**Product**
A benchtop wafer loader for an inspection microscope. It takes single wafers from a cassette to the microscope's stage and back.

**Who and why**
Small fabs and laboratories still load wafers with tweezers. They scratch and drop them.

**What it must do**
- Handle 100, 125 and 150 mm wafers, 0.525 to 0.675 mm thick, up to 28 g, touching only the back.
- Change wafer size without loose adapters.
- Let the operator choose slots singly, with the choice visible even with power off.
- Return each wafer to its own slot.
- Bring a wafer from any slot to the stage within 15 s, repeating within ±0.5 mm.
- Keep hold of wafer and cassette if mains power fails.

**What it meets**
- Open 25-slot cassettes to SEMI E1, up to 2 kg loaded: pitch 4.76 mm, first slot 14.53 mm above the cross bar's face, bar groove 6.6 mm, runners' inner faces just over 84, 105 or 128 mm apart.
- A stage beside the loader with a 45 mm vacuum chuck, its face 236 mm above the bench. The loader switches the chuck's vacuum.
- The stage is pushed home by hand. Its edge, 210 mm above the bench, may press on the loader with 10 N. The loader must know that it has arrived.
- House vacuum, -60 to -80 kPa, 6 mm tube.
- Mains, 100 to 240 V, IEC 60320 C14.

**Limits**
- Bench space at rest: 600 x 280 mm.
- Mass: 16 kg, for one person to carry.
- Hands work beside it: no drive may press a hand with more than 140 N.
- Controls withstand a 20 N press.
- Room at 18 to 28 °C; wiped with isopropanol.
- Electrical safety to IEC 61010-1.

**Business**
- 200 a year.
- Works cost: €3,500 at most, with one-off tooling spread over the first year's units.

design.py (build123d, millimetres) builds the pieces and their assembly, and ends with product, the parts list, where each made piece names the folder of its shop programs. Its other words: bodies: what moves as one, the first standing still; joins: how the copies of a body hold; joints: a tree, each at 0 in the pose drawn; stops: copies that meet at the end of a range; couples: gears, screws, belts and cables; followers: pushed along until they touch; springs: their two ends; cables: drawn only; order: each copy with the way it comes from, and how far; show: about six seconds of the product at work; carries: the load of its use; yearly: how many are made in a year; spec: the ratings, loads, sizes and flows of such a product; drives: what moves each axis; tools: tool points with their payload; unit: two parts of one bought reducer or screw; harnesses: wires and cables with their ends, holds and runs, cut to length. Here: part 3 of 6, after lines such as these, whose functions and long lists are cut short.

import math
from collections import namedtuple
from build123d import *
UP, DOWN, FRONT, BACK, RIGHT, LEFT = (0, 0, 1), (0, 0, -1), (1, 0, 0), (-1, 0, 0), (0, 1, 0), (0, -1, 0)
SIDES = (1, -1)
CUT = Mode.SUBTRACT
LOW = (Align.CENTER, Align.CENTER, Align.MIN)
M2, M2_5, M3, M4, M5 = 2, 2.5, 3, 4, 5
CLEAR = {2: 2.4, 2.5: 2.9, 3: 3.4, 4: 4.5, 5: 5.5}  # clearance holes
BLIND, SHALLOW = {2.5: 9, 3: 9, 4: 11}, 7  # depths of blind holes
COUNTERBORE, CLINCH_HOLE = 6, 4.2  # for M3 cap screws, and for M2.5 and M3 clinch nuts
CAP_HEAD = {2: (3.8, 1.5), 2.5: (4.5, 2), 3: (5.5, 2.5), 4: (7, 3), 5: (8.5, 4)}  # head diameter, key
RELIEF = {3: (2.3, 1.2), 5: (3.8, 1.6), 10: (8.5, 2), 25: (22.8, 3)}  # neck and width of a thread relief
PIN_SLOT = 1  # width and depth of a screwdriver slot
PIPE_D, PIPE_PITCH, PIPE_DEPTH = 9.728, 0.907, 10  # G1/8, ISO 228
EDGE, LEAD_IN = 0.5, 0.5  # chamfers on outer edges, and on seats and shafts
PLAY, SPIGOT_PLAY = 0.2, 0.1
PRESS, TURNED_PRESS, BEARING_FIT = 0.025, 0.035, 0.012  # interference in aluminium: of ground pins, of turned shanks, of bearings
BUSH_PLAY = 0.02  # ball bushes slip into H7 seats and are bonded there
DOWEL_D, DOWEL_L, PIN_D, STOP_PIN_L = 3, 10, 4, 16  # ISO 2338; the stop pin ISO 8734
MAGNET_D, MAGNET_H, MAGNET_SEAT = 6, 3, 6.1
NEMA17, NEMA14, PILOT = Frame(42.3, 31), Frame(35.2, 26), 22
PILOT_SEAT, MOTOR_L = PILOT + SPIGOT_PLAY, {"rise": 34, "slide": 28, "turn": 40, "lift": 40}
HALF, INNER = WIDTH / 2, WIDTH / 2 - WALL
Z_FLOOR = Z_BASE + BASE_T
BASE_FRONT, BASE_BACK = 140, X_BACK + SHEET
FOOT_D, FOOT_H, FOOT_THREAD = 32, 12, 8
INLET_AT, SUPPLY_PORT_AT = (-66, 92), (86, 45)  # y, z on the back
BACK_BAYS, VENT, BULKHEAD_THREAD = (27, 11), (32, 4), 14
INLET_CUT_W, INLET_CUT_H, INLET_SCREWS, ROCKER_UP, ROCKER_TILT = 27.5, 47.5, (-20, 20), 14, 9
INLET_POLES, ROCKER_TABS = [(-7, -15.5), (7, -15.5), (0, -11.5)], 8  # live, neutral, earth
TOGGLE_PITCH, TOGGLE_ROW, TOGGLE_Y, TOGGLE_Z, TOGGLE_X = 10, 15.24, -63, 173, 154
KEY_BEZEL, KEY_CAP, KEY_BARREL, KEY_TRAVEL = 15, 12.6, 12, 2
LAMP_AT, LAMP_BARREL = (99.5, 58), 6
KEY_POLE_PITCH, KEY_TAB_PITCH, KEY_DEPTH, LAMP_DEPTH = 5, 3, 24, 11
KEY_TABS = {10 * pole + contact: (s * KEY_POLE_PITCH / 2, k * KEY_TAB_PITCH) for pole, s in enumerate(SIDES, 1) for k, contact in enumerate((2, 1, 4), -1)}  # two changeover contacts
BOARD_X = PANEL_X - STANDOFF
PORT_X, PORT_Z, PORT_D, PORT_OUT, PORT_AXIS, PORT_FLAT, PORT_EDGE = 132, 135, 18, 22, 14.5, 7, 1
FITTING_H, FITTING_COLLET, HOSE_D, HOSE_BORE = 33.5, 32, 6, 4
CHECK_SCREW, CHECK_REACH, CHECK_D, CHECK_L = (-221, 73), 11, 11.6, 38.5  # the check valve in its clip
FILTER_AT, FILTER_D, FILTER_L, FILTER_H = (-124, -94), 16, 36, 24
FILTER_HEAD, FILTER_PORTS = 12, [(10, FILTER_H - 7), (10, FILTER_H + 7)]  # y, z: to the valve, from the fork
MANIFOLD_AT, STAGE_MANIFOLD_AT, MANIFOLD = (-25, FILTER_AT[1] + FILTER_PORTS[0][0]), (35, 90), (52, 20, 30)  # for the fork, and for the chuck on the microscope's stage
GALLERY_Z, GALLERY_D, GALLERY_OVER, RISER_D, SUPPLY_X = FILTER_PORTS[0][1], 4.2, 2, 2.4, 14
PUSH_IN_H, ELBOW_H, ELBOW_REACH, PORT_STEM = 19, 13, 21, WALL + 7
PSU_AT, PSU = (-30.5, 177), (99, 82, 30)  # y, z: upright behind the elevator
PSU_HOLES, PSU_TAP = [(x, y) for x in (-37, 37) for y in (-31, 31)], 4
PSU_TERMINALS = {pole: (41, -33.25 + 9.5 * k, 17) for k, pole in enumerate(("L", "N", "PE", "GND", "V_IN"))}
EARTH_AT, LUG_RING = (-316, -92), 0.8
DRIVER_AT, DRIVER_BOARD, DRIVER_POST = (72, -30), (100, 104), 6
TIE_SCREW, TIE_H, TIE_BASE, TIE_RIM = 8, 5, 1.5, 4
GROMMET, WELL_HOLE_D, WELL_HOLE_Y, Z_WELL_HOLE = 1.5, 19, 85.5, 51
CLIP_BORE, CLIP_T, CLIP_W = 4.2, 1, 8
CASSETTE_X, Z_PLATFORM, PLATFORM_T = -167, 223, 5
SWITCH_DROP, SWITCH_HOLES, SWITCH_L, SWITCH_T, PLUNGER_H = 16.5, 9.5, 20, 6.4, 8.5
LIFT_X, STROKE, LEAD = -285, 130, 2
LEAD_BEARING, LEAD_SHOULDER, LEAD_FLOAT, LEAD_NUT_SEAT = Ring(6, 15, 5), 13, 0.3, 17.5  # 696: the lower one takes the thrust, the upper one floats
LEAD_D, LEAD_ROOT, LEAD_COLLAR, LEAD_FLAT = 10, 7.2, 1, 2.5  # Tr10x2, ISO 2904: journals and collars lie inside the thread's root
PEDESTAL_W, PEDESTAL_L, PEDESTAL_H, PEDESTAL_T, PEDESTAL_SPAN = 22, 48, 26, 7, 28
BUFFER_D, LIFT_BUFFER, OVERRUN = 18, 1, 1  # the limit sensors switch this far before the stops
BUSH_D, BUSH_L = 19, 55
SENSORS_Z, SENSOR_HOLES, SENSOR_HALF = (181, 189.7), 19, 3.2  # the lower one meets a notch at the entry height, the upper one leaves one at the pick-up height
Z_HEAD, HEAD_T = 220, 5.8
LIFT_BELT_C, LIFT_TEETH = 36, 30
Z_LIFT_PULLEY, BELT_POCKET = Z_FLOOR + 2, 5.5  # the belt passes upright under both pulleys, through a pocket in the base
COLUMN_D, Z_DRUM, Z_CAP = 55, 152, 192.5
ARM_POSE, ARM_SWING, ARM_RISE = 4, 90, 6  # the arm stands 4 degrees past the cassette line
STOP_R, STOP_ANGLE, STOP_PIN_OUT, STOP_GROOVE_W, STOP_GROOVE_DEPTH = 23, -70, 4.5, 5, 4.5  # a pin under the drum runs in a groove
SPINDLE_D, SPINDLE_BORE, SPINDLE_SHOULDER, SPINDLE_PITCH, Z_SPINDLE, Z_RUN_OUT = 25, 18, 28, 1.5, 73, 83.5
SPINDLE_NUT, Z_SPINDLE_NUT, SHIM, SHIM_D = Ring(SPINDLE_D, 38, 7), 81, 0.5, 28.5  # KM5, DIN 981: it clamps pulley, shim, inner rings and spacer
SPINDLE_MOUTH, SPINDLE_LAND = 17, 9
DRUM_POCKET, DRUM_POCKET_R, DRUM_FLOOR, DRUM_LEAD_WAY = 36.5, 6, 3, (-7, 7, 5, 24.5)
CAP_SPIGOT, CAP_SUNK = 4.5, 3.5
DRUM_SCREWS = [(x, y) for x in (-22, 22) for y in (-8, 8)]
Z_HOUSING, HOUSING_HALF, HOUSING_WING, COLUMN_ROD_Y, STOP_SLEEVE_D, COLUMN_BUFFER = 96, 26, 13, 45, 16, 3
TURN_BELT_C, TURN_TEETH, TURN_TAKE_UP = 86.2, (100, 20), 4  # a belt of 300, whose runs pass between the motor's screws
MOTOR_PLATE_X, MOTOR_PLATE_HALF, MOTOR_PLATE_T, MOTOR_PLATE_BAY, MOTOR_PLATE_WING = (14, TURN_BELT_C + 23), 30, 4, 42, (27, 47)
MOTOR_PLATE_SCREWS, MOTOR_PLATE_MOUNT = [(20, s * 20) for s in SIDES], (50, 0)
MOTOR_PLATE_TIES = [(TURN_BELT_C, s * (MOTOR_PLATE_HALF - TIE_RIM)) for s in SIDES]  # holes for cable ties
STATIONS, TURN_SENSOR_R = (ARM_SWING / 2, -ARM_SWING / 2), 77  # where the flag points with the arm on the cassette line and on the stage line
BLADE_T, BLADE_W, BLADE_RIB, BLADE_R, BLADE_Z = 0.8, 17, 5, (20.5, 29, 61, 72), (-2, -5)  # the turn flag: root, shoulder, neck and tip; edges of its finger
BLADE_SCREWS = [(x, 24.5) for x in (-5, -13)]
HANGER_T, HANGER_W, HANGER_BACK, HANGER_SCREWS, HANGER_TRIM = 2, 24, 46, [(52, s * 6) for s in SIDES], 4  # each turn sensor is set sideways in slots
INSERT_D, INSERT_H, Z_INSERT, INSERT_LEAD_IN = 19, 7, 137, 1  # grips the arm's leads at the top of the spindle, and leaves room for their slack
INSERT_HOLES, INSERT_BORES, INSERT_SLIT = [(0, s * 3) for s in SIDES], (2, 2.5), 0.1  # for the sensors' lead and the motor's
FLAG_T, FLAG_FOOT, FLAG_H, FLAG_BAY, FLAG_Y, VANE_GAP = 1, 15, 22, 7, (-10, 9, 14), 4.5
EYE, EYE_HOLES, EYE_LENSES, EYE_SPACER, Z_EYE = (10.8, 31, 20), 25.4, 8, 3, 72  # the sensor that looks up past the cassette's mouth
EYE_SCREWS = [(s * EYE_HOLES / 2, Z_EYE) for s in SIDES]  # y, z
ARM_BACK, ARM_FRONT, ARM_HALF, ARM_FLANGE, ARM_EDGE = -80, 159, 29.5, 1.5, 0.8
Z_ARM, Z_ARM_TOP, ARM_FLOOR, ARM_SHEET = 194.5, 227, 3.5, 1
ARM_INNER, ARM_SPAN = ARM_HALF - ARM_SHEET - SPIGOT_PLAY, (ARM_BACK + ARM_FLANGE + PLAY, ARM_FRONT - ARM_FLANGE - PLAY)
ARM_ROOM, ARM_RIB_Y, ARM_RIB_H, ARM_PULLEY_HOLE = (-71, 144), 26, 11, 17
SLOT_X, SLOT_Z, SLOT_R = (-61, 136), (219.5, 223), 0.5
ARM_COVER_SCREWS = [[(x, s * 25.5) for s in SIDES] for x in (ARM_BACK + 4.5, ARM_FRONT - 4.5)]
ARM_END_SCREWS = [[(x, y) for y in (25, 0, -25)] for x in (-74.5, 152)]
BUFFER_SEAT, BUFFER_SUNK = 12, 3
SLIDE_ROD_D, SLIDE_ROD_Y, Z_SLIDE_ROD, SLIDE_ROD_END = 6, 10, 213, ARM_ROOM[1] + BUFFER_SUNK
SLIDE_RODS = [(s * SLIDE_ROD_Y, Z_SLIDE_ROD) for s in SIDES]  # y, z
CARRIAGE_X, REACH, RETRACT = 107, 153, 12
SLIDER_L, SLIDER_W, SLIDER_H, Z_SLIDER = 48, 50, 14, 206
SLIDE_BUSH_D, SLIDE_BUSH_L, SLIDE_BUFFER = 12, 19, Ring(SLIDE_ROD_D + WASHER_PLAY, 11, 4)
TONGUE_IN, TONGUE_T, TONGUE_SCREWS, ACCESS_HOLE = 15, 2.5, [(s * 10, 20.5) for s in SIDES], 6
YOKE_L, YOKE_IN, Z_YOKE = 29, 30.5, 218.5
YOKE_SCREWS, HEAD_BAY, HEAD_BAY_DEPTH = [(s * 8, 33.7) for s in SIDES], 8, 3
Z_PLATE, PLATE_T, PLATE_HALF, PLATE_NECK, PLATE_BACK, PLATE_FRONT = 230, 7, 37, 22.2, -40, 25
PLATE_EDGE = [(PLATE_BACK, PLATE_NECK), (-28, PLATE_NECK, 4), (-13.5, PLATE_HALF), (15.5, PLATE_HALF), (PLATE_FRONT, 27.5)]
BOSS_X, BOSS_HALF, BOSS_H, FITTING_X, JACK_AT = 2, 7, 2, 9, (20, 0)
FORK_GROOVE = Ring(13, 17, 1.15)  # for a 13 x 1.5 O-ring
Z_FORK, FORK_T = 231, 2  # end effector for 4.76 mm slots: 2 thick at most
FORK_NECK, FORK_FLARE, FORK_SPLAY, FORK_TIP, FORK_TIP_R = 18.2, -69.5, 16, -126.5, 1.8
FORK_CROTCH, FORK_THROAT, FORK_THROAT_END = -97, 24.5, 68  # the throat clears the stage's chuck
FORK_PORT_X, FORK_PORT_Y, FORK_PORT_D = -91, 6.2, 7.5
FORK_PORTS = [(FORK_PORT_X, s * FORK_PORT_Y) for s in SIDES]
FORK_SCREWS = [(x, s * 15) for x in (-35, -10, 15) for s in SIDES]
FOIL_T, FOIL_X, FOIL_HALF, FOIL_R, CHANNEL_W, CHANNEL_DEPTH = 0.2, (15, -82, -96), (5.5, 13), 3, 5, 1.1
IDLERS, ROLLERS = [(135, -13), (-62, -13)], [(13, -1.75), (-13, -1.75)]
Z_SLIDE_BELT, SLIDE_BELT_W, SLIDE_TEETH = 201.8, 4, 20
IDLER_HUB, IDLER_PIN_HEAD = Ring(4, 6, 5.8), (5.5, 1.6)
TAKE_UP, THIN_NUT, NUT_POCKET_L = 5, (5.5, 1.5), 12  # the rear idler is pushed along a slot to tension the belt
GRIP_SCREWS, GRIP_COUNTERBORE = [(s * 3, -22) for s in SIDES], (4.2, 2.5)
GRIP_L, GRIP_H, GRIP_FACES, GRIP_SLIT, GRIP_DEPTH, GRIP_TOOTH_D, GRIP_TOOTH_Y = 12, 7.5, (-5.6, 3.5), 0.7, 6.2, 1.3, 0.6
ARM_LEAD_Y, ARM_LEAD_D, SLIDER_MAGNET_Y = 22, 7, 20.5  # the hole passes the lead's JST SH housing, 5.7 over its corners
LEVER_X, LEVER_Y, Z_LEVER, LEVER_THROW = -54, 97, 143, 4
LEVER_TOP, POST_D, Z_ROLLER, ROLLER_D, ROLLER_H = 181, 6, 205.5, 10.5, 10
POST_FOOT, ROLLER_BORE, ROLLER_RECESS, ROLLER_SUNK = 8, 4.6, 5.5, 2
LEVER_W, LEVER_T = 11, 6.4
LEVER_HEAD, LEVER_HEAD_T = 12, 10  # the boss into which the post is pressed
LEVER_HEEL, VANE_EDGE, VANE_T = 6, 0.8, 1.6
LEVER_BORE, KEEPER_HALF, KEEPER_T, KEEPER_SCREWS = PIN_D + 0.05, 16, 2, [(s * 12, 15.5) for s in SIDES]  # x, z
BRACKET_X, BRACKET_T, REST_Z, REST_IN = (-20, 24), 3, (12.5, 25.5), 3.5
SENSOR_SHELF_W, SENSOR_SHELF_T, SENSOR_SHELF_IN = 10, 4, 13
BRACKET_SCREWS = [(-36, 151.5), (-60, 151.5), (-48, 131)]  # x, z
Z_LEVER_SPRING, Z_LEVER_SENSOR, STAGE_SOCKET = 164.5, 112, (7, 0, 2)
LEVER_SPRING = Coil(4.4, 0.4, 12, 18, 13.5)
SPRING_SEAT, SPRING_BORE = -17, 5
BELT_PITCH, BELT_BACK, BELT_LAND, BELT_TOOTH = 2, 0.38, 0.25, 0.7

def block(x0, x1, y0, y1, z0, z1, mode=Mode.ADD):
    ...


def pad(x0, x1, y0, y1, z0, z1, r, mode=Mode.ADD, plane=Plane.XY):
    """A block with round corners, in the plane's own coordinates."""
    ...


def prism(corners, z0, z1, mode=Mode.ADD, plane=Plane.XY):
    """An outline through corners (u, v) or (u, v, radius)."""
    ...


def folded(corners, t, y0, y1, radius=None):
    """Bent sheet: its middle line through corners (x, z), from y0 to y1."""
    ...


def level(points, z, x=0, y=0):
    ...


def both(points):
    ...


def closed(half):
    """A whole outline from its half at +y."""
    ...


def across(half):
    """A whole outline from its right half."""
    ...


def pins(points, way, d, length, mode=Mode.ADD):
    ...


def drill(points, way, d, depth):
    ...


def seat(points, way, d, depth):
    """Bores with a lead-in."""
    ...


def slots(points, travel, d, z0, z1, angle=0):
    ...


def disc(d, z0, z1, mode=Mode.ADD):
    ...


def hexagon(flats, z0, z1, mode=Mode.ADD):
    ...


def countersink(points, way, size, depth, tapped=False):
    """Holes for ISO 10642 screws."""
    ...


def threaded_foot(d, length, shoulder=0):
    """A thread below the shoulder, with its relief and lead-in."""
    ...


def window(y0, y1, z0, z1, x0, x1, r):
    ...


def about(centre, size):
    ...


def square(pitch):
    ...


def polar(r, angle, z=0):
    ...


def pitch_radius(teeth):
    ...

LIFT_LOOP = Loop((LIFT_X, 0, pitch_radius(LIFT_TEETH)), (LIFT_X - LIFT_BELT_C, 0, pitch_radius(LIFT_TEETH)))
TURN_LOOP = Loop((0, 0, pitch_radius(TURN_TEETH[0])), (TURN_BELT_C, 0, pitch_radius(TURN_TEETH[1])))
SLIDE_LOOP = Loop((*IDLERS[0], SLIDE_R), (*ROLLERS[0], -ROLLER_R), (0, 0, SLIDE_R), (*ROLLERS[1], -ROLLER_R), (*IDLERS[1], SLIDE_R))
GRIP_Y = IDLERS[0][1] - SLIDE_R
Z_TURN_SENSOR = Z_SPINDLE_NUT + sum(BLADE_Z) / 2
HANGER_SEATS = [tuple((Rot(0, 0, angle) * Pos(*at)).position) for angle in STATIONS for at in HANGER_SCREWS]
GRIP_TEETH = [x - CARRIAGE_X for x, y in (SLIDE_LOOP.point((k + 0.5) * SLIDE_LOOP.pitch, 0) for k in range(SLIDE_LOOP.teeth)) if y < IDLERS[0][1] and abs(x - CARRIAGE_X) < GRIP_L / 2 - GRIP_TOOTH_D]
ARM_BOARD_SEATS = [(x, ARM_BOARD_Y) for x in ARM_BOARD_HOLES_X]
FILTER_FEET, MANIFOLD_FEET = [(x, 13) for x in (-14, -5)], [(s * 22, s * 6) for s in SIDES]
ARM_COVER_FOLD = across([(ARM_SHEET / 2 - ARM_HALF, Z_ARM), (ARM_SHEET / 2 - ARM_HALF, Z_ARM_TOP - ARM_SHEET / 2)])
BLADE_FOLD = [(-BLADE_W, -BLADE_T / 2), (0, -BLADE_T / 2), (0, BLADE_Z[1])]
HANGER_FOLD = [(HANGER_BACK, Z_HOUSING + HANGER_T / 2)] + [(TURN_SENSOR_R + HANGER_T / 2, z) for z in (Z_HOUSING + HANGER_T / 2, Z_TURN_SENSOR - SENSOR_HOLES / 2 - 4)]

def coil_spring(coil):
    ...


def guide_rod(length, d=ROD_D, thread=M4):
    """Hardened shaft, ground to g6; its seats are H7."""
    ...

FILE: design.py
def make_turn_motor_plate():
    """Its two wings carry the turn sensors."""
    (back, front), (near, far) = MOTOR_PLATE_X, MOTOR_PLATE_WING
    with BuildPart() as plate:
        prism(closed([(front, MOTOR_PLATE_HALF, 3), (far, MOTOR_PLATE_HALF, 6), (far, far, 6), (near, far, 3), (near, HOUSING_HALF, 6), (back, HOUSING_HALF, 3)]), 0, MOTOR_PLATE_T)
        disc(MOTOR_PLATE_BAY, 0, MOTOR_PLATE_T, CUT)
        slots([(TURN_BELT_C, 0)], TURN_TAKE_UP, PILOT + PLAY, 0, MOTOR_PLATE_T)  # to tighten the belt
        slots(level(square(NEMA17.pitch), 0, TURN_BELT_C), TURN_TAKE_UP, CLEAR[3], 0, MOTOR_PLATE_T)
        countersink(level(MOTOR_PLATE_SCREWS, 0), UP, M4, MOTOR_PLATE_T)
        drill(level(HANGER_SEATS + [MOTOR_PLATE_MOUNT], 0), UP, M3, MOTOR_PLATE_T)
        drill(level(MOTOR_PLATE_TIES, 0), UP, CLEAR[3], MOTOR_PLATE_T)
    return plate.part


def make_turn_flag():
    """z = 0 lies under the column's pulley; the finger points along +y and crosses the light beams with its thin edge."""
    (root, shoulder, neck, tip), (upper, _) = BLADE_R, BLADE_Z
    with BuildPart() as flag:
        folded(BLADE_FOLD, BLADE_T, root, tip)
        prism([(-BLADE_W, shoulder), (-BLADE_RIB, neck), (BLADE_T, neck), (BLADE_T, tip), (-BLADE_W, tip)], upper, 0, CUT)
        drill(level(BLADE_SCREWS, 0), DOWN, M3 + PLAY, BLADE_T)
    return flag.part


def make_sensor_hanger():
    """x runs out from the column's axis."""
    with BuildPart() as hanger:
        folded(HANGER_FOLD, HANGER_T, -HANGER_W / 2, HANGER_W / 2)
        slots(HANGER_SCREWS, HANGER_TRIM, CLEAR[3], Z_HOUSING, Z_HOUSING + HANGER_T, 90)
        drill([(TURN_SENSOR_R, 0, Z_TURN_SENSOR + s * SENSOR_HOLES / 2) for s in SIDES], FRONT, M3, HANGER_T)
    return hanger.part


def make_column():
    """The polished drum with its hollow spindle; the slide motor sits inside. z = 0 is the drum's underside."""
    tall, end, run_out = Z_CAP - Z_DRUM, Z_SPINDLE - Z_DRUM, Z_RUN_OUT - Z_DRUM
    with BuildPart() as column:
        disc(COLUMN_D, 0, tall)
        chamfer(column.edges().sort_by(Axis.Z)[-1], EDGE)
        disc(SPINDLE_SHOULDER, Z_HOUSING + BUSH_L - Z_DRUM, 0)
        disc(SPINDLE_D, run_out, 0)
        threaded_foot(SPINDLE_D, run_out - end, run_out)  # M25 x 1.5 for a KM5 nut
        disc(SPINDLE_BORE, end + SPINDLE_LAND, tall, CUT)
        disc(SPINDLE_MOUTH, end, tall, CUT)
        disc(INSERT_D, Z_INSERT - Z_DRUM, tall, CUT)
        pad(*about((0, 0), (DRUM_POCKET, DRUM_POCKET)), DRUM_FLOOR, tall, DRUM_POCKET_R, CUT)
        pad(*DRUM_LEAD_WAY, DRUM_FLOOR, tall, DRUM_POCKET_R, CUT)
        drill(level(DRUM_SCREWS, tall), DOWN, M3, BLIND[3])
        drill([polar(STOP_R, STOP_ANGLE)], UP, PIN_D - PRESS, tall)
    return column.part

def make_column_cap():
    tall, spigot = Z_ARM - Z_CAP, DRUM_POCKET - SPIGOT_PLAY
    with BuildPart() as cap:
        disc(COLUMN_D, 0, tall)
        pad(*about((0, 0), (spigot, spigot)), -CAP_SPIGOT, 0, DRUM_POCKET_R + PLAY)
        disc(PILOT_SEAT, -CAP_SPIGOT, tall, CUT)
        drill(level(square(NEMA14.pitch) + DRUM_SCREWS, tall), DOWN, CLEAR[3], tall + CAP_SPIGOT)
        drill(level(square(NEMA14.pitch), tall), DOWN, COUNTERBORE, CAP_SUNK)
        drill([(0, ARM_LEAD_Y, tall)], DOWN, ARM_LEAD_D, tall)
    return cap.part


# Arm

def make_arm_base():
    """A ribbed plate; the end blocks stand on it against the ribs."""
    nut_flats, nut_h = THIN_NUT
    with BuildPart() as base:
        block(*ARM_SPAN, -ARM_INNER, ARM_INNER, 0, ARM_FLOOR)
        for s in SIDES:
            block(*ARM_ROOM, s * ARM_RIB_Y, s * ARM_INNER, 0, ARM_RIB_H)
        drill(level(sum(ARM_END_SCREWS, []), 0), UP, CLEAR[3], ARM_FLOOR)
        disc(ARM_PULLEY_HOLE, 0, ARM_FLOOR, CUT)
        countersink(level(DRUM_SCREWS, ARM_FLOOR), DOWN, M3, ARM_FLOOR)
        drill(level(IDLERS[:1] + ROLLERS + ARM_BOARD_SEATS, 0), UP, M3, ARM_FLOOR)
        with BuildSketch() as take_up:
            with Locations(IDLERS[1]):
                SlotCenterToCenter(TAKE_UP, CLEAR[3])
        extrude(take_up.sketch, ARM_FLOOR, mode=CUT)
        pad(*about(IDLERS[1], (NUT_POCKET_L, nut_flats + PLAY)), 0, nut_h, 2, CUT)  # keeps the nut from turning
        drill([(0, ARM_LEAD_Y, 0)], UP, ARM_LEAD_D, ARM_FLOOR)
    return base.part


def arm_end(face, inner, cover_screws, base_screws):
    """A block under the cover; its flange closes the arm's end."""
    tall, seam = Z_ARM_TOP - Z_ARM, face + math.copysign(ARM_FLANGE, inner - face)
    with BuildPart() as end_block:
        prism(across([(ARM_HALF, 0, ARM_SHEET), (ARM_HALF, tall, 2 * ARM_SHEET)]), face, seam, plane=Plane.YZ)
        chamfer(end_block.edges().filter_by_position(Axis.X, face - PLAY, face + PLAY), ARM_EDGE)
        prism(across([(ARM_INNER, ARM_FLOOR), (ARM_INNER, tall - ARM_SHEET, ARM_SHEET)]), seam, inner, plane=Plane.YZ)
        drill(level(cover_screws, tall - ARM_SHEET), DOWN, M2_5, BLIND[2.5])
        drill(level(base_screws, ARM_FLOOR), UP, M3, BLIND[3])
        drill([(inner, y, z - Z_ARM) for y, z in SLIDE_RODS], (face - inner, 0, 0), BUFFER_SEAT, BUFFER_SUNK)
    return end_block.part


def make_arm_back():
    with BuildPart() as back:
        add(arm_end(ARM_BACK, ARM_ROOM[0], ARM_COVER_SCREWS[0], ARM_END_SCREWS[0]))
        drill([(ARM_BACK, y, z - Z_ARM) for y, z in SLIDE_RODS], FRONT, SLIDE_ROD_D, ARM_ROOM[0] - ARM_BACK)
    return back.part


def make_arm_front():
    with BuildPart() as front:
        add(arm_end(ARM_FRONT, ARM_ROOM[1], ARM_COVER_SCREWS[1], ARM_END_SCREWS[1]))
        drill([(ARM_FRONT, y, z - Z_ARM) for y, z in SLIDE_RODS], BACK, CLEAR[3], ARM_FRONT - SLIDE_ROD_END)  # play to set the rods parallel by the slider
    return front.part


def make_arm_cover():
    """Its y runs along the arm; the yokes travel in the two slots."""
    with BuildPart() as cover:
        folded(ARM_COVER_FOLD, ARM_SHEET, *ARM_SPAN)
        window(*SLOT_X, *SLOT_Z, -ARM_HALF, ARM_HALF, SLOT_R)
        drill([(y, x, Z_ARM_TOP) for x, y in sum(ARM_COVER_SCREWS, [])], DOWN, CLEAR[2.5], ARM_SHEET)
        drill([(y, CARRIAGE_X + x, Z_ARM_TOP) for x, y in both(TONGUE_SCREWS)], DOWN, ACCESS_HOLE, ARM_SHEET)  # for the yokes' screws, under the withdrawn carriage
    return cover.part


def make_slide_rod():
    return guide_rod(SLIDE_ROD_END - ARM_BACK, SLIDE_ROD_D, M3)


def make_slider():
    """Brass: its weight keeps the centre of mass of carriage, fork and wafer between the bushes."""
    with BuildPart() as slider:
        Box(SLIDER_L, SLIDER_W, SLIDER_H, align=LOW)
        for end in SIDES:
            seat([(end * SLIDER_L / 2, s * SLIDE_ROD_Y, Z_SLIDE_ROD - Z_SLIDER) for s in SIDES], (-end, 0, 0), SLIDE_BUSH_D, SLIDER_L)
        drill(level(both(TONGUE_SCREWS), SLIDER_H), DOWN, M2_5, BLIND[2.5])
        drill(level(GRIP_SCREWS, SLIDER_H), DOWN, CLEAR[2], SLIDER_H)
        drill(level(GRIP_SCREWS, SLIDER_H), DOWN, *GRIP_COUNTERBORE)
        drill([(0, SLIDER_MAGNET_Y, 0)], UP, MAGNET_SEAT, MAGNET_H)
    return slider.part


def make_belt_grip():
    """A toothed slit that takes the belt's long run from above, and that the slider closes; y = 0 is the belt's pitch line."""
    with BuildPart() as grip:
        block(-GRIP_L / 2, GRIP_L / 2, *GRIP_FACES, -GRIP_H, 0)
        drill([(x, GRIP_TOOTH_Y, 0) for x in GRIP_TEETH], DOWN, GRIP_TOOTH_D, GRIP_DEPTH)
        block(-GRIP_L / 2, GRIP_L / 2, -BELT_BACK, GRIP_SLIT - BELT_BACK, -GRIP_DEPTH, 0, CUT)
        drill(level(GRIP_SCREWS, 0, 0, -GRIP_Y), DOWN, M2, GRIP_H)
    return grip.part


def make_idler_pin():
    """Its slotted head clamps the hub to the floor at z = 0; the thread's relief lies inside the hub."""
    (head_d, head_h), relief = IDLER_PIN_HEAD, RELIEF[M3][1]
    top = IDLER_HUB.width + head_h
    with BuildPart() as pin:
        threaded_foot(M3, ARM_FLOOR + relief, relief)
        disc(IDLER_HUB.bore, relief, IDLER_HUB.width)
        disc(head_d, IDLER_HUB.width, top)
        block(-head_d, head_d, -PIN_SLOT / 2, PIN_SLOT / 2, top - PIN_SLOT, top, CUT)
    return pin.part


def make_yoke():
    """Reaches through the cover's slot; z = 0 lies on the slider."""
    top = Z_SLIDER + SLIDER_H
    with BuildPart() as yoke:
        block(-YOKE_L / 2, YOKE_L / 2, YOKE_IN, PLATE_HALF, Z_YOKE - top, Z_PLATE - top)
        block(-YOKE_L / 2, YOKE_L / 2, TONGUE_IN, YOKE_IN, 0, TONGUE_T)
        countersink(level(TONGUE_SCREWS, TONGUE_T), DOWN, M2_5, TONGUE_T)
        drill(level(YOKE_SCREWS, Z_YOKE - top), UP, M3, Z_PLATE - Z_YOKE)
    return yoke.part


def make_carriage_plate():
    ceiling, bed = Z_FORK + FORK_T - Z_PLATE, FORK_NECK + PLAY / 2
    with BuildPart() as plate:
        prism(closed(PLATE_EDGE)[::-1], 0, PLATE_T)
        block(BOSS_X, PLATE_FRONT, -BOSS_HALF, BOSS_HALF, PLATE_T, PLATE_T + BOSS_H)
        block(PLATE_BACK, PLATE_FRONT, -bed, bed, 0, ceiling, CUT)
        with BuildSketch(Plane.XY.offset(PLATE_T)):  # bays for the screw heads, open to the sides
            with Locations(*both([(x, y + HEAD_BAY / 2) for x, y in YOKE_SCREWS])):
                SlotCenterToCenter(HEAD_BAY, HEAD_BAY, rotation=90)
        extrude(amount=-HEAD_BAY_DEPTH, mode=CUT)
        drill(level(both(YOKE_SCREWS), 0), UP, CLEAR[3], PLATE_T)
        drill(level(FORK_SCREWS, 0), UP, M3, PLATE_T)
        drill([(FITTING_X, 0, 0)], UP, PIPE_D, PLATE_T + BOSS_H)
        drill([(*JACK_AT, 0)], UP, M3, PLATE_T + BOSS_H)  # set screw that jacks the fork out of its bed
        with BuildSketch(Plane.XY.offset(ceiling)):
            with Locations((FITTING_X, 0)):
                Circle(FORK_GROOVE.outside / 2)
                Circle(FORK_GROOVE.bore / 2, mode=CUT)
        extrude(amount=FORK_GROOVE.width, mode=CUT)
    return plate.part


def foil_outline(play):
    (tail, neck, nose), (narrow, wide) = FOIL_X, FOIL_HALF
    return closed([(x, y + play, FOIL_R) for x, y in ((tail + play, narrow), (neck + play, narrow), (neck + play, wide), (nose - play, wide))])


def make_fork():
    centre, w = FORK_CROTCH - FORK_THROAT, CHANNEL_W / 2
    throat = Vector(centre, 0) + Vector(polar(FORK_THROAT, FORK_THROAT_END))
    outer, inner = [(FORK_TIP, y + (x - FORK_TIP) * math.tan(math.radians(a))) for x, y, a in ((FORK_FLARE, FORK_NECK, FORK_SPLAY), (throat.X, throat.Y, 90 - FORK_THROAT_END))]
    with BuildPart() as fork:
        with BuildSketch() as blade:
            with BuildLine():
                Polyline((PLATE_FRONT, 0), (PLATE_FRONT, FORK_NECK), (FORK_FLARE, FORK_NECK), outer, inner, throat)
                CenterArc((centre, 0), FORK_THROAT, 0, FORK_THROAT_END)
                mirror(about=Plane.XZ)
            make_face()
            fillet(blade.vertices().group_by(Axis.X)[0], FORK_TIP_R)
        extrude(amount=FORK_T, dir=UP)
        prism(foil_outline(PLAY / 2), 0, FOIL_T, CUT)
        pad(FORK_PORT_X - w, FITTING_X + w, -w, w, 0, CHANNEL_DEPTH, 2, CUT)
        block(FORK_PORT_X - w, FORK_PORT_X + w, -FORK_PORT_Y, FORK_PORT_Y, 0, CHANNEL_DEPTH, CUT)
        drill(level(FORK_PORTS, 0), UP, FORK_PORT_D, FORK_T)
        drill([(FITTING_X, 0, 0)], UP, HOSE_BORE, FORK_T)
        drill(level(FORK_SCREWS, 0), UP, CLEAR[3], FORK_T)
    return fork.part


def make_fork_foil():
    with BuildPart() as foil:  # closes the vacuum channel
        prism(foil_outline(0), 0, FOIL_T)
    return foil.part


# Stage lever, about its pivot

def make_lever_bracket():
    wall, spring, shelf, edge = INNER - LEVER_Y, Z_LEVER_SPRING - Z_LEVER, Z_LEVER_SENSOR - Z_LEVER, LEVER_W / 2
    (back, front), (low, top) = BRACKET_X, REST_Z
    with BuildPart() as bracket:
        block(back, front, wall - BRACKET_T, wall, shelf - SENSOR_SHELF_T, top)
        block(edge, KEEPER_HALF, -REST_IN, wall, low, top)  # rest
        block(back, -edge - top * math.tan(math.radians(LEVER_THROW)), -REST_IN, wall, low, top)  # spring seat and stop
        drill([(SPRING_SEAT, 0, spring)], FRONT, SPRING_BORE, KEEPER_HALF - SPRING_SEAT)
        block(-SENSOR_SHELF_W / 2, SENSOR_SHELF_W / 2, -SENSOR_SHELF_IN, wall, shelf - SENSOR_SHELF_T, shelf)
        drill([(0, -SENSOR_HOLES / 2, shelf)], DOWN, M3, SENSOR_SHELF_T)
        countersink([(x - LEVER_X, wall - BRACKET_T, z - Z_LEVER) for x, z in BRACKET_SCREWS], RIGHT, M3, BRACKET_T)
        drill([(x, wall, z) for x, z in KEEPER_SCREWS], LEFT, M3, wall + REST_IN)
        drill([(0, wall, 0)], LEFT, PIN_D - PRESS, BRACKET_T)
    return bracket.part


def make_stage_lever():
    top, edge, face = LEVER_TOP - Z_LEVER, LEVER_W / 2, LEVER_T / 2
    with BuildPart() as lever:
        block(-edge, edge, -face, face, -LEVER_HEEL, top)
        block(-edge, edge, -LEVER_HEAD_T / 2, LEVER_HEAD_T / 2, top - LEVER_HEAD, top)
        block(-VANE_EDGE, edge, -VANE_T / 2, VANE_T / 2, Z_LEVER_SENSOR - Z_LEVER + VANE_GAP, -LEVER_HEEL)  # the vane leaves the beam at half throw
        drill([(0, -face, 0)], RIGHT, LEVER_BORE, LEVER_T)
        drill([(-edge, 0, Z_LEVER_SPRING - Z_LEVER)], FRONT, LEVER_SPRING.outside + PLAY, edge + SPRING_SEAT + LEVER_SPRING.fitted)
        drill([(0, 0, top)], DOWN, POST_D, POST_FOOT + 1)
    return lever.part


def make_lever_keeper():
    """Keeps the lever on its pin, and takes a push from the side."""
    low, top = REST_Z
    with BuildPart() as keeper:
        prism(across([(LEVER_W, -LEVER_HEEL, 2), (KEEPER_HALF, low, 2), (KEEPER_HALF, top, 2)]), REST_IN, REST_IN + KEEPER_T, plane=Plane.XZ)
        drill([(x, -REST_IN, z) for x, z in KEEPER_SCREWS], LEFT, CLEAR[3], KEEPER_T)
    return keeper.part


def make_lever_spring():
    return coil_spring(LEVER_SPRING)


def make_lever_post():
    tall = Z_ROLLER - LEVER_TOP
    with BuildPart() as post:
        disc(POST_D + TURNED_PRESS, -POST_FOOT, tall)
        chamfer(post.edges().sort_by(Axis.Z)[0], LEAD_IN)
        disc(ROLLER_BORE - SPIGOT_PLAY, tall, tall + ROLLER_H - ROLLER_SUNK)
        disc(M2_5, tall, tall + ROLLER_H, CUT)
    return post.part


def make_lever_tip():
    with BuildPart() as tip:
        disc(ROLLER_D, 0, ROLLER_H)
        chamfer(tip.edges().filter_by(GeomType.CIRCLE), EDGE)
        disc(ROLLER_BORE, 0, ROLLER_H, CUT)
        disc(ROLLER_RECESS, ROLLER_H - ROLLER_SUNK, ROLLER_H, CUT)
    return tip.part


# Standard parts and units

def ring(bore, outside, tall):
    with BuildPart() as part:
        disc(outside, 0, tall)
        if bore:
            disc(bore, 0, tall, CUT)
    return part.part


def cap_screw(size, length):
    head, key = CAP_HEAD[size]
    with BuildPart() as screw:
        disc(head, 0, size)
        chamfer(screw.edges().sort_by(Axis.Z)[-1], size / 10)
        disc(size, -length, 0)
        hexagon(key, 0.45 * size, size, CUT)
    return screw.part


def sunk_screw(size, length):
    with BuildPart() as screw:
        disc(size, -length, 0)
        Cone(size / 2, 1.12 * size, 0.62 * size, align=(Align.CENTER, Align.CENTER, Align.MAX))
        hexagon({2.5: 1.5, 3: 2, 4: 2.5}[size], -0.44 * size, 0, CUT)
    return screw.part


def pan_screw(size, length):
    head, tall = {2: 4, 2.5: 5, 3: 5.6}[size], 0.8 * size
    with BuildPart() as screw:
        disc(head, 0, tall)
        fillet(screw.edges().sort_by(Axis.Z)[-1], tall / 2)
        disc(size, -length, 0)
        block(-size / 2, size / 2, -0.3, 0.3, tall / 2, tall, CUT)
        block(-0.3, 0.3, -size / 2, size / 2, tall / 2, tall, CUT)
    return screw.part


def button_screw(length, size=M3):
    tall = 0.55 * size
    with BuildPart() as screw:
        disc(1.9 * size, 0, tall)
        fillet(screw.edges().sort_by(Axis.Z)[-1], tall - 0.25)
        disc(size, -length, 0)
        hexagon({3: 2, 4: 2.5}[size], size / 5, tall, CUT)
    return screw.part


def set_screw(length):
    with BuildPart() as screw:
        disc(3, -length, 0)
        chamfer(screw.edges().sort_by(Axis.Z)[0], 0.35)
        hexagon(1.5, -1.5, 0, CUT)
    return screw.part


def nut(size, flats, tall):
    with BuildPart() as part:
        hexagon(flats, 0, tall)
        disc(size, 0, tall, CUT)
    return part.part


def make_levelling_nut():
    with BuildPart() as part:
        hexagon(8, 0, 4.7)
        disc(7.5, 0, 6.2)
        disc(M5, 0, 6.2, CUT)
    return part.part


def ball_bush(rod, outside, length):
    return ring(rod + 0.04, outside - BUSH_PLAY, length)


def make_foot():
    with BuildPart() as foot:
        disc(FOOT_D, 0, FOOT_H - 2)
        chamfer(foot.edges().filter_by(GeomType.CIRCLE), 1)
        disc(FOOT_THREAD, FOOT_H - 2, Z_FLOOR + 3)
        chamfer(foot.edges().sort_by(Axis.Z)[-1], 0.8)
    return foot.part


def clinch_nut(size):
    with BuildPart() as part:
        disc(6.3, 0, 1.5)
        disc(CLINCH_HOLE, -0.9, 0)
        disc(size, -0.9, 1.5, CUT)
    return part.part


def make_tie_mount():
    """About its screw; the cable lies along x on the bridge."""
    with BuildPart() as mount:
        block(-4.5, 4.5, -4, TIE_SCREW, 0, TIE_BASE)
        block(*about((0, TIE_SCREW), (9, 5)), 0, TIE_H)
        block(*about((0, TIE_SCREW), (4, 5)), TIE_BASE, TIE_H - TIE_BASE, CUT)
        disc(CLEAR[3], 0, TIE_BASE, CUT)
    return mount.part


def p_clip(bore, reach):
    """About its screw; what it holds runs along x."""
    eye = [(-CLIP_W / 2, reach, bore / 2 + CLIP_T)]
    with BuildPart() as clip:
        pad(-CLIP_W / 2, CLIP_W / 2, -CLIP_W / 2, reach, 0, 2 * CLIP_T, 2)
        pins(eye, FRONT, bore + 2 * CLIP_T, CLIP_W)
        drill(eye, FRONT, bore, CLIP_W)
        disc(CLEAR[3], 0, 2 * CLIP_T, CUT)
    return clip.part


def dowel(d, length=DOWEL_L):
    with BuildPart() as pin:
        disc(d, 0, length)
        chamfer(pin.edges().filter_by(GeomType.CIRCLE), d / 10)
    return pin.part


def make_magnet():
    return ring(0, MAGNET_D, MAGNET_H)


def make_spindle_nut():
    with BuildPart() as part:
        add(ring(*SPINDLE_NUT))
        chamfer(part.edges().filter_by(GeomType.CIRCLE).group_by(SortBy.RADIUS)[-1].sort_by(Axis.Z)[0], 2)
        with PolarLocations(SPINDLE_NUT.outside / 2, 4):
            Box(4, 5, SPINDLE_NUT.width, align=LOW, mode=CUT)
    return part.part


def toothed_washer(bore, outside, thick):
    with BuildPart() as washer:
        disc(outside - 1.1, 0, thick)
        with PolarLocations(outside / 2 - 0.5, 8):
            Box(1, 1, thick, align=LOW)
        disc(bore, 0, thick, CUT)
    return washer.part


def spring_washer(bore, outside, thick):
    """Pressed flat."""
    with BuildPart() as washer:
        add(ring(bore, outside, thick))
        with Locations(Location((outside / 2, 0, thick / 2), (30, 0, 0))):
            Box(outside - 2, 0.3, 4 * thick, mode=CUT)
    return washer.part


def make_driver_standoff():
    with BuildPart() as post:
        hexagon(5.5, 0, DRIVER_POST)
        disc(3, -6, 0)
        disc(3, 1, DRIVER_POST, CUT)
    return post.part


def o_ring(bore, cord):
    with BuildPart() as seal:
        Torus((bore + cord) / 2, cord / 2)
    return seal.part


def stepper(side, pitch, length, shaft=5, rear_leads=False):
    """The flange lies on z = 0, the leads leave at +y, or through the back."""
    with BuildPart() as case:
        block(-side / 2, side / 2, -side / 2, side / 2, -length, 0)
        chamfer(case.edges().filter_by(Axis.Z), 4)
        disc(PILOT, 0, 2)
        disc(shaft + 0.2, -7, 2, CUT)
        drill(level(square(pitch), 0), DOWN, 3, 4.5)
        if rear_leads:
            disc(7, -length - GROMMET, -length)
        else:
            block(-4, 4, side / 2, side / 2 + GROMMET, 2 - length, 6 - length)
    return case.part


def stepper_shaft(length):
    with BuildPart() as shaft:
        disc(5, -6.8, length)
        block(2, 3, -3, 3, max(length - 15, 3), length, CUT)
    return shaft.part


def pulley(teeth, bore, hub_d, hub_l, face=7, rim=1):
    """The hub's end lies on z = 0, a groove and the set screw toward +x."""
    r = pitch_radius(teeth) - BELT_LAND
    with BuildPart() as wheel:
        with BuildSketch(Plane.XY.offset(hub_l + rim)):
            Circle(r)
            with PolarLocations(r, teeth):
                Polygon((0.1, 0.72), (-0.75, 0.4), (-0.75, -0.4), (0.1, -0.72), align=None, mode=CUT)
        extrude(amount=face)
        pins([(0, 0, hub_l), (0, 0, hub_l + rim + face)], UP, round(2 * r + 3.5), rim)
        if hub_l:
            disc(hub_d, 0, hub_l)
            drill([(0, 0, hub_l / 2)], FRONT, 3, hub_d)
        disc(bore, 0, hub_l + face + 2 * rim, CUT)
    return wheel.part


def make_column_pulley():
    with BuildPart() as wheel:
        add(pulley(TURN_TEETH[0], SPINDLE_D, 36, 5.5))
        drill(PULLEY_TAPS, DOWN, M3, SHALLOW)
    return wheel.part


def make_lead_insert():
    """Each lead is laid in sideways through a slit; the spindle's bore squeezes slits and holes shut."""
    with BuildPart() as insert:
        disc(INSERT_D + 2 * PLAY, 0, INSERT_H)
        chamfer(insert.edges().sort_by(Axis.Z)[0], INSERT_LEAD_IN)
        for s, (x, y), bore in zip(SIDES, INSERT_HOLES, INSERT_BORES):
            drill([(x, y, 0)], UP, bore, INSERT_H)
            block(-INSERT_SLIT / 2, INSERT_SLIT / 2, y, s * INSERT_D, 0, INSERT_H, CUT)
    return insert.part


def make_lead_sleeve():
    tall = Z_ARM + ARM_FLOOR - Z_CAP
    with BuildPart() as sleeve:  # slit, to go round the lead once that is through
        add(ring(ARM_LEAD_D - 2, ARM_LEAD_D, tall))
        block(-INSERT_SLIT / 2, INSERT_SLIT / 2, 0, ARM_LEAD_D, 0, tall, CUT)
    return sleeve.part


def toothed_belt(loop, width):
    tooth = [(-0.65, 0), (-0.33, BELT_TOOTH), (0.33, BELT_TOOTH), (0.65, 0)]
    arcs = [[loop.point(start + f * wrap, BELT_BACK) for f in (0, 0.5, 1)] for start, wrap in zip(loop.starts, loop.wraps)]
    with BuildPart() as belt:
        with BuildLine() as back:
            for arc, after in zip(arcs, arcs[1:] + arcs[:1]):
                ThreePointArc(*arc)
                Line(arc[-1], after[0])
        teeth = Wire.make_polygon([loop.point((k + 0.5) * loop.pitch + u, -BELT_LAND - h) for k in range(loop.teeth) for u, h in tooth])
        extrude(Pos(0, 0, -width / 2) * Face(back.wire(), [teeth]), width, dir=UP)
    return belt.part


def make_lead_screw():
    top, tip, journal = Z_HEAD - LIFT_BUFFER - Z_FLOOR, Z_LIFT_PULLEY - Z_FLOOR, LEAD_BEARING.bore
    with BuildPart() as screw:
        disc(LEAD_D, PEDESTAL_H + LEAD_COLLAR, top - LEAD_COLLAR)
        disc(LEAD_ROOT, PEDESTAL_H, top)
        disc(journal + BEARING_FIT / 2, PEDESTAL_H - LEAD_BEARING.width, top + LEAD_BEARING.width)  # k5
        disc(journal, tip, PEDESTAL_H)
        block(LEAD_FLAT, journal, -journal, journal, tip, tip + 7, CUT)  # for the pulley's set screw
    return screw.part


def flanged_nut(bore, body, length, flange, flats, thick, holes):
    with BuildPart() as part:
        disc(body, 0, length)
        disc(flange, -thick, 0)
        block(-flats / 2, flats / 2, -flange, flange, -thick, length, Mode.INTERSECT)
        disc(bore + 0.1, -thick, length, CUT)
        drill(level(holes, 0), DOWN, CLEAR[3], thick)
    return part.part


def photo_sensor():
    """A slotted light barrier with its own lead; the vane passes along x."""
    with BuildPart() as sensor:
        block(-SENSOR_HALF, SENSOR_HALF, -6.2, 6.2, 0, 11)
        block(-SENSOR_HALF, SENSOR_HALF, -SENSOR_HOLES / 2 - 3, SENSOR_HOLES / 2 + 3, 0, 3)
        block(-SENSOR_HALF, SENSOR_HALF, -2.5, 2.5, 3, 11, CUT)
        drill([(0, s * SENSOR_HOLES / 2, 0) for s in SIDES], UP, 3.2, 3)
    return sensor.part


def make_stage_sensor():
    """A small light barrier with one ear, and a JST SH socket toward +x."""
    with BuildPart() as sensor:
        block(-SENSOR_HALF, SENSOR_HALF, -3.3, 3.3, 0, 11)
        block(-SENSOR_HALF, SENSOR_HALF, -SENSOR_HOLES / 2 - 3, 0, 0, 3)
        block(-SENSOR_HALF, SENSOR_HALF, -1.5, 1.5, 3, 11, CUT)
        block(SENSOR_HALF, STAGE_SOCKET[0], -2.8, 2.8, 0, 2 * STAGE_SOCKET[2])
        block(STAGE_SOCKET[0] - 2.6, STAGE_SOCKET[0], -2.1, 2.1, 0.5, 2 * STAGE_SOCKET[2] - 0.5, CUT)
        drill([(0, -SENSOR_HOLES / 2, 0)], UP, 3.2, 3)
    return sensor.part


def make_wafer_sensor():
    """A reflex sensor with its own lead; it looks along +z, and its screws lie at z = 0."""
    thick, long, deep = EYE
    with BuildPart() as sensor:
        pad(-long / 2, long / 2, 3 - deep, 3, -thick / 2, thick / 2, 1, plane=Plane.YZ)
        drill([(-thick / 2, y, 0) for y, _ in EYE_SCREWS], FRONT, 3.2, thick)
        drill([(0, s * EYE_LENSES / 2, 3) for s in SIDES], DOWN, 7, 0.5)
    return sensor.part


def make_cassette_switch():
    with BuildPart() as switch:
        block(*about((0, 0), (SWITCH_L, SWITCH_T)), -2.5, 7)
        drill([(s * SWITCH_HOLES / 2, -SWITCH_T / 2, 0) for s in SIDES], RIGHT, CLEAR[2], SWITCH_T)
        disc(2.6, 3, 7, CUT)
        with Locations(*[(x, 0, -4) for x in (-8, 0, 8)]):
            Box(0.5, 2, 3)
    return switch.part


def make_toggle_body():
    """About the lever's pivot, the lever along +z."""
    with BuildPart() as body:
        block(-3.5, 3.5, -4.3, 4.3, BOARD_X - TOGGLE_X, 0.5)
        block(-2.6, 2.6, -2.6, 2.6, 0.5, 1.5)
        Sphere(2, mode=CUT)
        disc(3.1, 0, 1.5, CUT)
    return body.part


def make_toggle_lever():
    with BuildPart() as lever:
        disc(2.4, 0, 12.5)
        fillet(lever.edges().sort_by(Axis.Z)[-1], 1)
        Sphere(1.95)
    return lever.part


def make_key_body():
    with BuildPart() as body:
        pad(-KEY_BEZEL / 2, KEY_BEZEL / 2, -KEY_BEZEL / 2, KEY_BEZEL / 2, 0, 5.5, 0.5)
        disc(KEY_BARREL, 4 - KEY_DEPTH, 0)
        half = KEY_CAP / 2 + 0.1
        block(-half, half, -half, half, 1, 5.5, CUT)
        with Locations(*level(KEY_TABS.values(), 2 - KEY_DEPTH)):
            Box(2, 0.5, 4)
    return body.part


def make_key_cap():
    with BuildPart() as cap:
        pad(-KEY_CAP / 2, KEY_CAP / 2, -KEY_CAP / 2, KEY_CAP / 2, 1 + KEY_TRAVEL, 8.7, 0.6)
        chamfer(cap.faces().sort_by(Axis.Z)[-1].edges(), 0.4)
    return cap.part


def make_lamp_holder():
    with BuildPart() as holder:
        Cone(4.3, 3.6, 1.2, align=LOW)
        disc(LAMP_BARREL, -LAMP_DEPTH, 0)
        disc(4.6, -4, 1.2, CUT)
    return holder.part


def make_lamp():
    with BuildPart() as lamp:
        disc(4.6, -4, 3.5)
        fillet(lamp.edges().sort_by(Axis.Z)[-1], 2)
    return lamp.part


def make_swivel_base():
    """z = 0 is the mouth of the port."""
    with BuildPart() as base:
        disc(15.6, 4, 13.5)
        chamfer(base.edges().filter_by(GeomType.CIRCLE), 1.2)
        hexagon(14, 4, 13.5, Mode.INTERSECT)
        disc(PIPE_D, -4.5, 4)
        disc(HOSE_BORE, -4.5, 13.5, CUT)
    return base.part


def make_swivel_body():
    with BuildPart() as body:
        with BuildSketch(Plane.XZ):
            Polygon((0, 13.5), (6, 13.5), (6, 15.5), (5.7, 15.5), (5.7, 18), (6.3, 20), (6.3, 28.5), (4.5, 28.5), (4.5, FITTING_COLLET), (5.9, FITTING_COLLET), (5.9, FITTING_H), (0, FITTING_H), align=None)
        revolve()
        disc(HOSE_BORE, 0, FITTING_H, CUT)
        disc(HOSE_D, 18, FITTING_H, CUT)
    return body.part


def make_swivel_guide():
    with BuildPart() as guide:
        disc(11.8, 28.5, 30.5)
        disc(9, 28.5, 30.5, CUT)
    return guide.part

def make_bulkhead():
    with BuildPart() as union:
        hexagon(17, 0, 4)
        disc(12, 4, 10)
        disc(BULKHEAD_THREAD, -18, 0)
        disc(4, -18, 10, CUT)
        drill([(0, 0, -18), (0, 0, -2)], UP, 6, 12)
    return union.part


def make_check_valve():
    """About its middle; air passes toward -z only."""
    end = CHECK_L / 2
    with BuildPart() as valve:
        disc(CHECK_D, 2.5 - end, end - 2.5)
        disc(8, -end, end)
        for s in SIDES:
            pins([(0, 0, s * end)], (0, 0, -s), 10, 1.4)
            drill([(0, 0, s * end)], (0, 0, -s), HOSE_D, 14)
        disc(3, -end, end, CUT)
    return valve.part


def make_vacuum_filter():
    """The head: the bowl screws on at x = 0, both push-in ports face +x."""
    with BuildPart() as head:
        pad(0, FILTER_HEAD, -8.5, 16.5, 0, 38, 1.5)
        pad(-18, 3, 9, 16.5, 0, 2, 1.5)
        pins([(FILTER_HEAD, y, z) for y, z in FILTER_PORTS], FRONT, 10, 2)
        drill([(2, y, z) for y, z in FILTER_PORTS], FRONT, 6, FILTER_HEAD)
        drill([(0, 0, FILTER_H)], FRONT, 14, 7)
        for y, z in FILTER_PORTS:
            drill([(7, y, z)], (0, -y, FILTER_H - z), 3.5, 9)
        drill(level(FILTER_FEET, 0), UP, CLEAR[3], 2)
    return head.part


def make_filter_bowl():
    with BuildPart() as bowl:
        disc(FILTER_D, 0, FILTER_L)
        chamfer(bowl.edges().sort_by(Axis.Z)[-1], 1)
        disc(14, -5, 0)
        disc(11, -5, FILTER_L - 2, CUT)
    return bowl.part


def make_push_in_fitting():
    with BuildPart() as fitting:
        disc(11.8, 0, PUSH_IN_H - 2.5)
        chamfer(fitting.edges().sort_by(Axis.Z)[-1], 0.6)
        hexagon(12, 0, 4)
        disc(5, -4, 0)
        disc(8, 0, PUSH_IN_H)
        disc(10, PUSH_IN_H - 1.4, PUSH_IN_H)
        disc(2.5, -4, 2, CUT)
        disc(6, 2, PUSH_IN_H, CUT)
    return fitting.part


def push_in_branch(*sides):
    """An elbow or a tee; the tubes go in along x."""
    with BuildPart() as branch:
        disc(12.8, 4, ELBOW_H + 6.4)
        fillet(branch.edges().sort_by(Axis.Z)[-1], 3)
        hexagon(8, 0, 4)
        disc(5, -4, 0)
        for s in sides:
            pins([(0, 0, ELBOW_H)], (s, 0, 0), 12, ELBOW_REACH - 2.5)
            pins([(0, 0, ELBOW_H)], (s, 0, 0), 8, ELBOW_REACH)
            pins([(s * ELBOW_REACH, 0, ELBOW_H)], (-s, 0, 0), 10, 1.4)
        disc(2.5, -4, ELBOW_H + 2, CUT)
        for s in sides:
            drill([(0, 0, ELBOW_H)], (s, 0, 0), 3, 4)
            drill([(s * 4, 0, ELBOW_H)], (s, 0, 0), 6, ELBOW_REACH)
    return branch.part


def make_port_plug():
    with BuildPart() as stopper:
        hexagon(8, 0, 3.5)
        disc(M5, -4, 0)
    return stopper.part


def make_breather():
    with BuildPart() as breather:
        add(make_port_plug())
        disc(2.5, -4, 3.5, CUT)
    return breather.part


def manifold_unit(tall, ports, shut=()):
    """The poppet joins `ports`, and closes those in `shut`; a valve is drawn in one of the two states in which it latches."""
    with BuildPart() as unit:
        pad(-8, 8, -8, 8, 0, 11, 1.5)
        prism([(-8, 8), (-8, 2), (2, -8), (8, -8), (8, -2), (-2, 8)], 11, tall)
        drill([(s * 5, s * 5, 0) for s in SIDES], UP, CLEAR[2.5], 11)
        drill(level(ports, 0), UP, RISER_D, 5)
        if shut:
            drill(level(shut, 0), UP, RISER_D, 4)
        disc(10, 5, 8, CUT)  # chamber of the poppet or diaphragm
    return unit.part


def make_power_supply():
    length, width, tall = PSU
    edge = length / 2 - 17
    with BuildPart() as supply:
        block(-length / 2, edge, -width / 2, width / 2, 0, tall)
        Box(length, width, PSU_TAP, align=LOW)
        block(edge, length / 2 - 2, -38.75, 10.25, 0, tall - 13)
        with Locations(*[(edge + 7.5, -38 + 9.5 * k, 0) for k in range(6)]):
            Box(15, 1.5, tall - 5, align=LOW)
        pins(list(PSU_TERMINALS.values()), UP, 3.5, LUG_RING)
        pins([(x, y, z + LUG_RING) for x, y, z in PSU_TERMINALS.values()], UP, 6.6, 2.5)
        with Locations((-8.5, 0, tall)):
            with GridLocations(8, 8, 8, 8):
                Cylinder(2.5, 2, mode=CUT)
        drill(level(PSU_HOLES, 0), UP, M3, PSU_TAP)
    return supply.part


def make_terminal_cover():
    """Clips over the outer ribs of the supply's terminal strip."""
    edge, top = PSU[0] / 2 - 17, PSU[2] - 5
    with BuildPart() as cover:
        block(edge, edge + 15, -39.75, 11.25, top - 4, top + 1)
        block(edge, edge + 15, -38.75, 10.25, top - 4, top, CUT)
    return cover.part


def make_mains_inlet():
    """IEC 60320 C14 with fuse drawer and two-pole switch; z = 0 seats on the panel."""
    with BuildPart() as inlet:
        prism([(25, -4), (25, 4), (15.5, 25.75), (-15.5, 25.75), (-25, 4), (-25, -4), (-15.5, -25.75), (15.5, -25.75)], 0, 3)
        pad(*about((0, 0), (INLET_CUT_W - 0.4, INLET_CUT_H - 0.4)), -24, 0, 2.3)
        prism([(-12.3, -21.8), (12.3, -21.8), (12.3, -10.2), (7.3, -5.2), (-7.3, -5.2), (-12.3, -10.2)], -13.5, 3, CUT)
        with Locations(*level(INLET_POLES, -14)):
            Box(2, 4, 15.5, align=LOW)
        with Locations(*level(INLET_POLES, -24), *level(square(ROCKER_TABS), -24, 0, ROCKER_UP)):
            Box(0.8, 4.8, 16)
        block(-9.6, 9.6, ROCKER_UP - 6.5, ROCKER_UP + 6.5, -6, 3, CUT)
        block(-12, 12, -3.7, 4.3, 3, 3.6)
        countersink([(x, 0, 3) for x in INLET_SCREWS], DOWN, 3, 3)
    return inlet.part


def make_mains_rocker():
    with BuildPart() as rocker:
        prism([(-8.8, 3.2), (0, 1.8), (8.8, 3.2), (8.2, -3), (-8.2, -3)], -6.3, 6.3, plane=Plane.XZ)
    return rocker.part


# Places

ARM = Rot(0, 0, ARM_POSE)
CARRIAGE = ARM * Pos(CARRIAGE_X, 0, 0)
PLATFORM = Pos(CASSETTE_X, 0, Z_PLATFORM)
LEVER = Pos(LEVER_X, LEVER_Y, Z_LEVER)
STAND = Pos(LIFT_X - LIFT_BELT_C, 0, Z_FLOOR)
MANIFOLDS = VALVES, STAGE_VALVES = Pos(*MANIFOLD_AT, Z_FLOOR + MANIFOLD[2]), Pos(*STAGE_MANIFOLD_AT, Z_FLOOR + MANIFOLD[2]) * Rot(0, 0, 180)
INLET = Plane((BASE_BACK, *INLET_AT), x_dir=LEFT, z_dir=BACK).location
FLIP, ALONG = Rot(180, 0, 0), Rot(0, 90, 0)
Z_TURN_BELT = Z_SPINDLE_NUT + 4.5
SCREW_PULLEY, LIFT_PULLEY = LIFT_LOOP.wheel(0, Z_LIFT_PULLEY), LIFT_LOOP.wheel(1, Z_LIFT_PULLEY)
COLUMN_PULLEY, TURN_PULLEY = TURN_LOOP.wheel(0, Z_HOUSING - SHIM) * FLIP, TURN_LOOP.wheel(1, Z_TURN_BELT - 11.5)
TURN_FLAG = ARM * Pos(0, 0, Z_SPINDLE_NUT) * Rot(0, 0, STATIONS[0] - 90)
PULLEY_TAPS = [tuple(round(v, 3) for v in (COLUMN_PULLEY.inverse() * TURN_FLAG * Pos(*at)).position) for at in BLADE_SCREWS]
HANGERS = [Rot(0, 0, angle) for angle in STATIONS]
TURN_SENSORS = [hanger * Plane((TURN_SENSOR_R, 0, Z_TURN_SENSOR), x_dir=LEFT, z_dir=BACK).location for hanger in HANGERS]
SLIDE_PULLEY = ARM * SLIDE_LOOP.wheel(2, Z_SLIDE_BELT - 9.3)
Z_SLIDE_MOTOR = Z_CAP - CAP_SPIGOT
PORT_FITTING, FORK_FITTING = Pos(PORT_X, -HALF - PORT_AXIS, PORT_Z + PORT_FLAT), CARRIAGE * Pos(FITTING_X, 0, Z_PLATE + PLATE_T + BOSS_H)
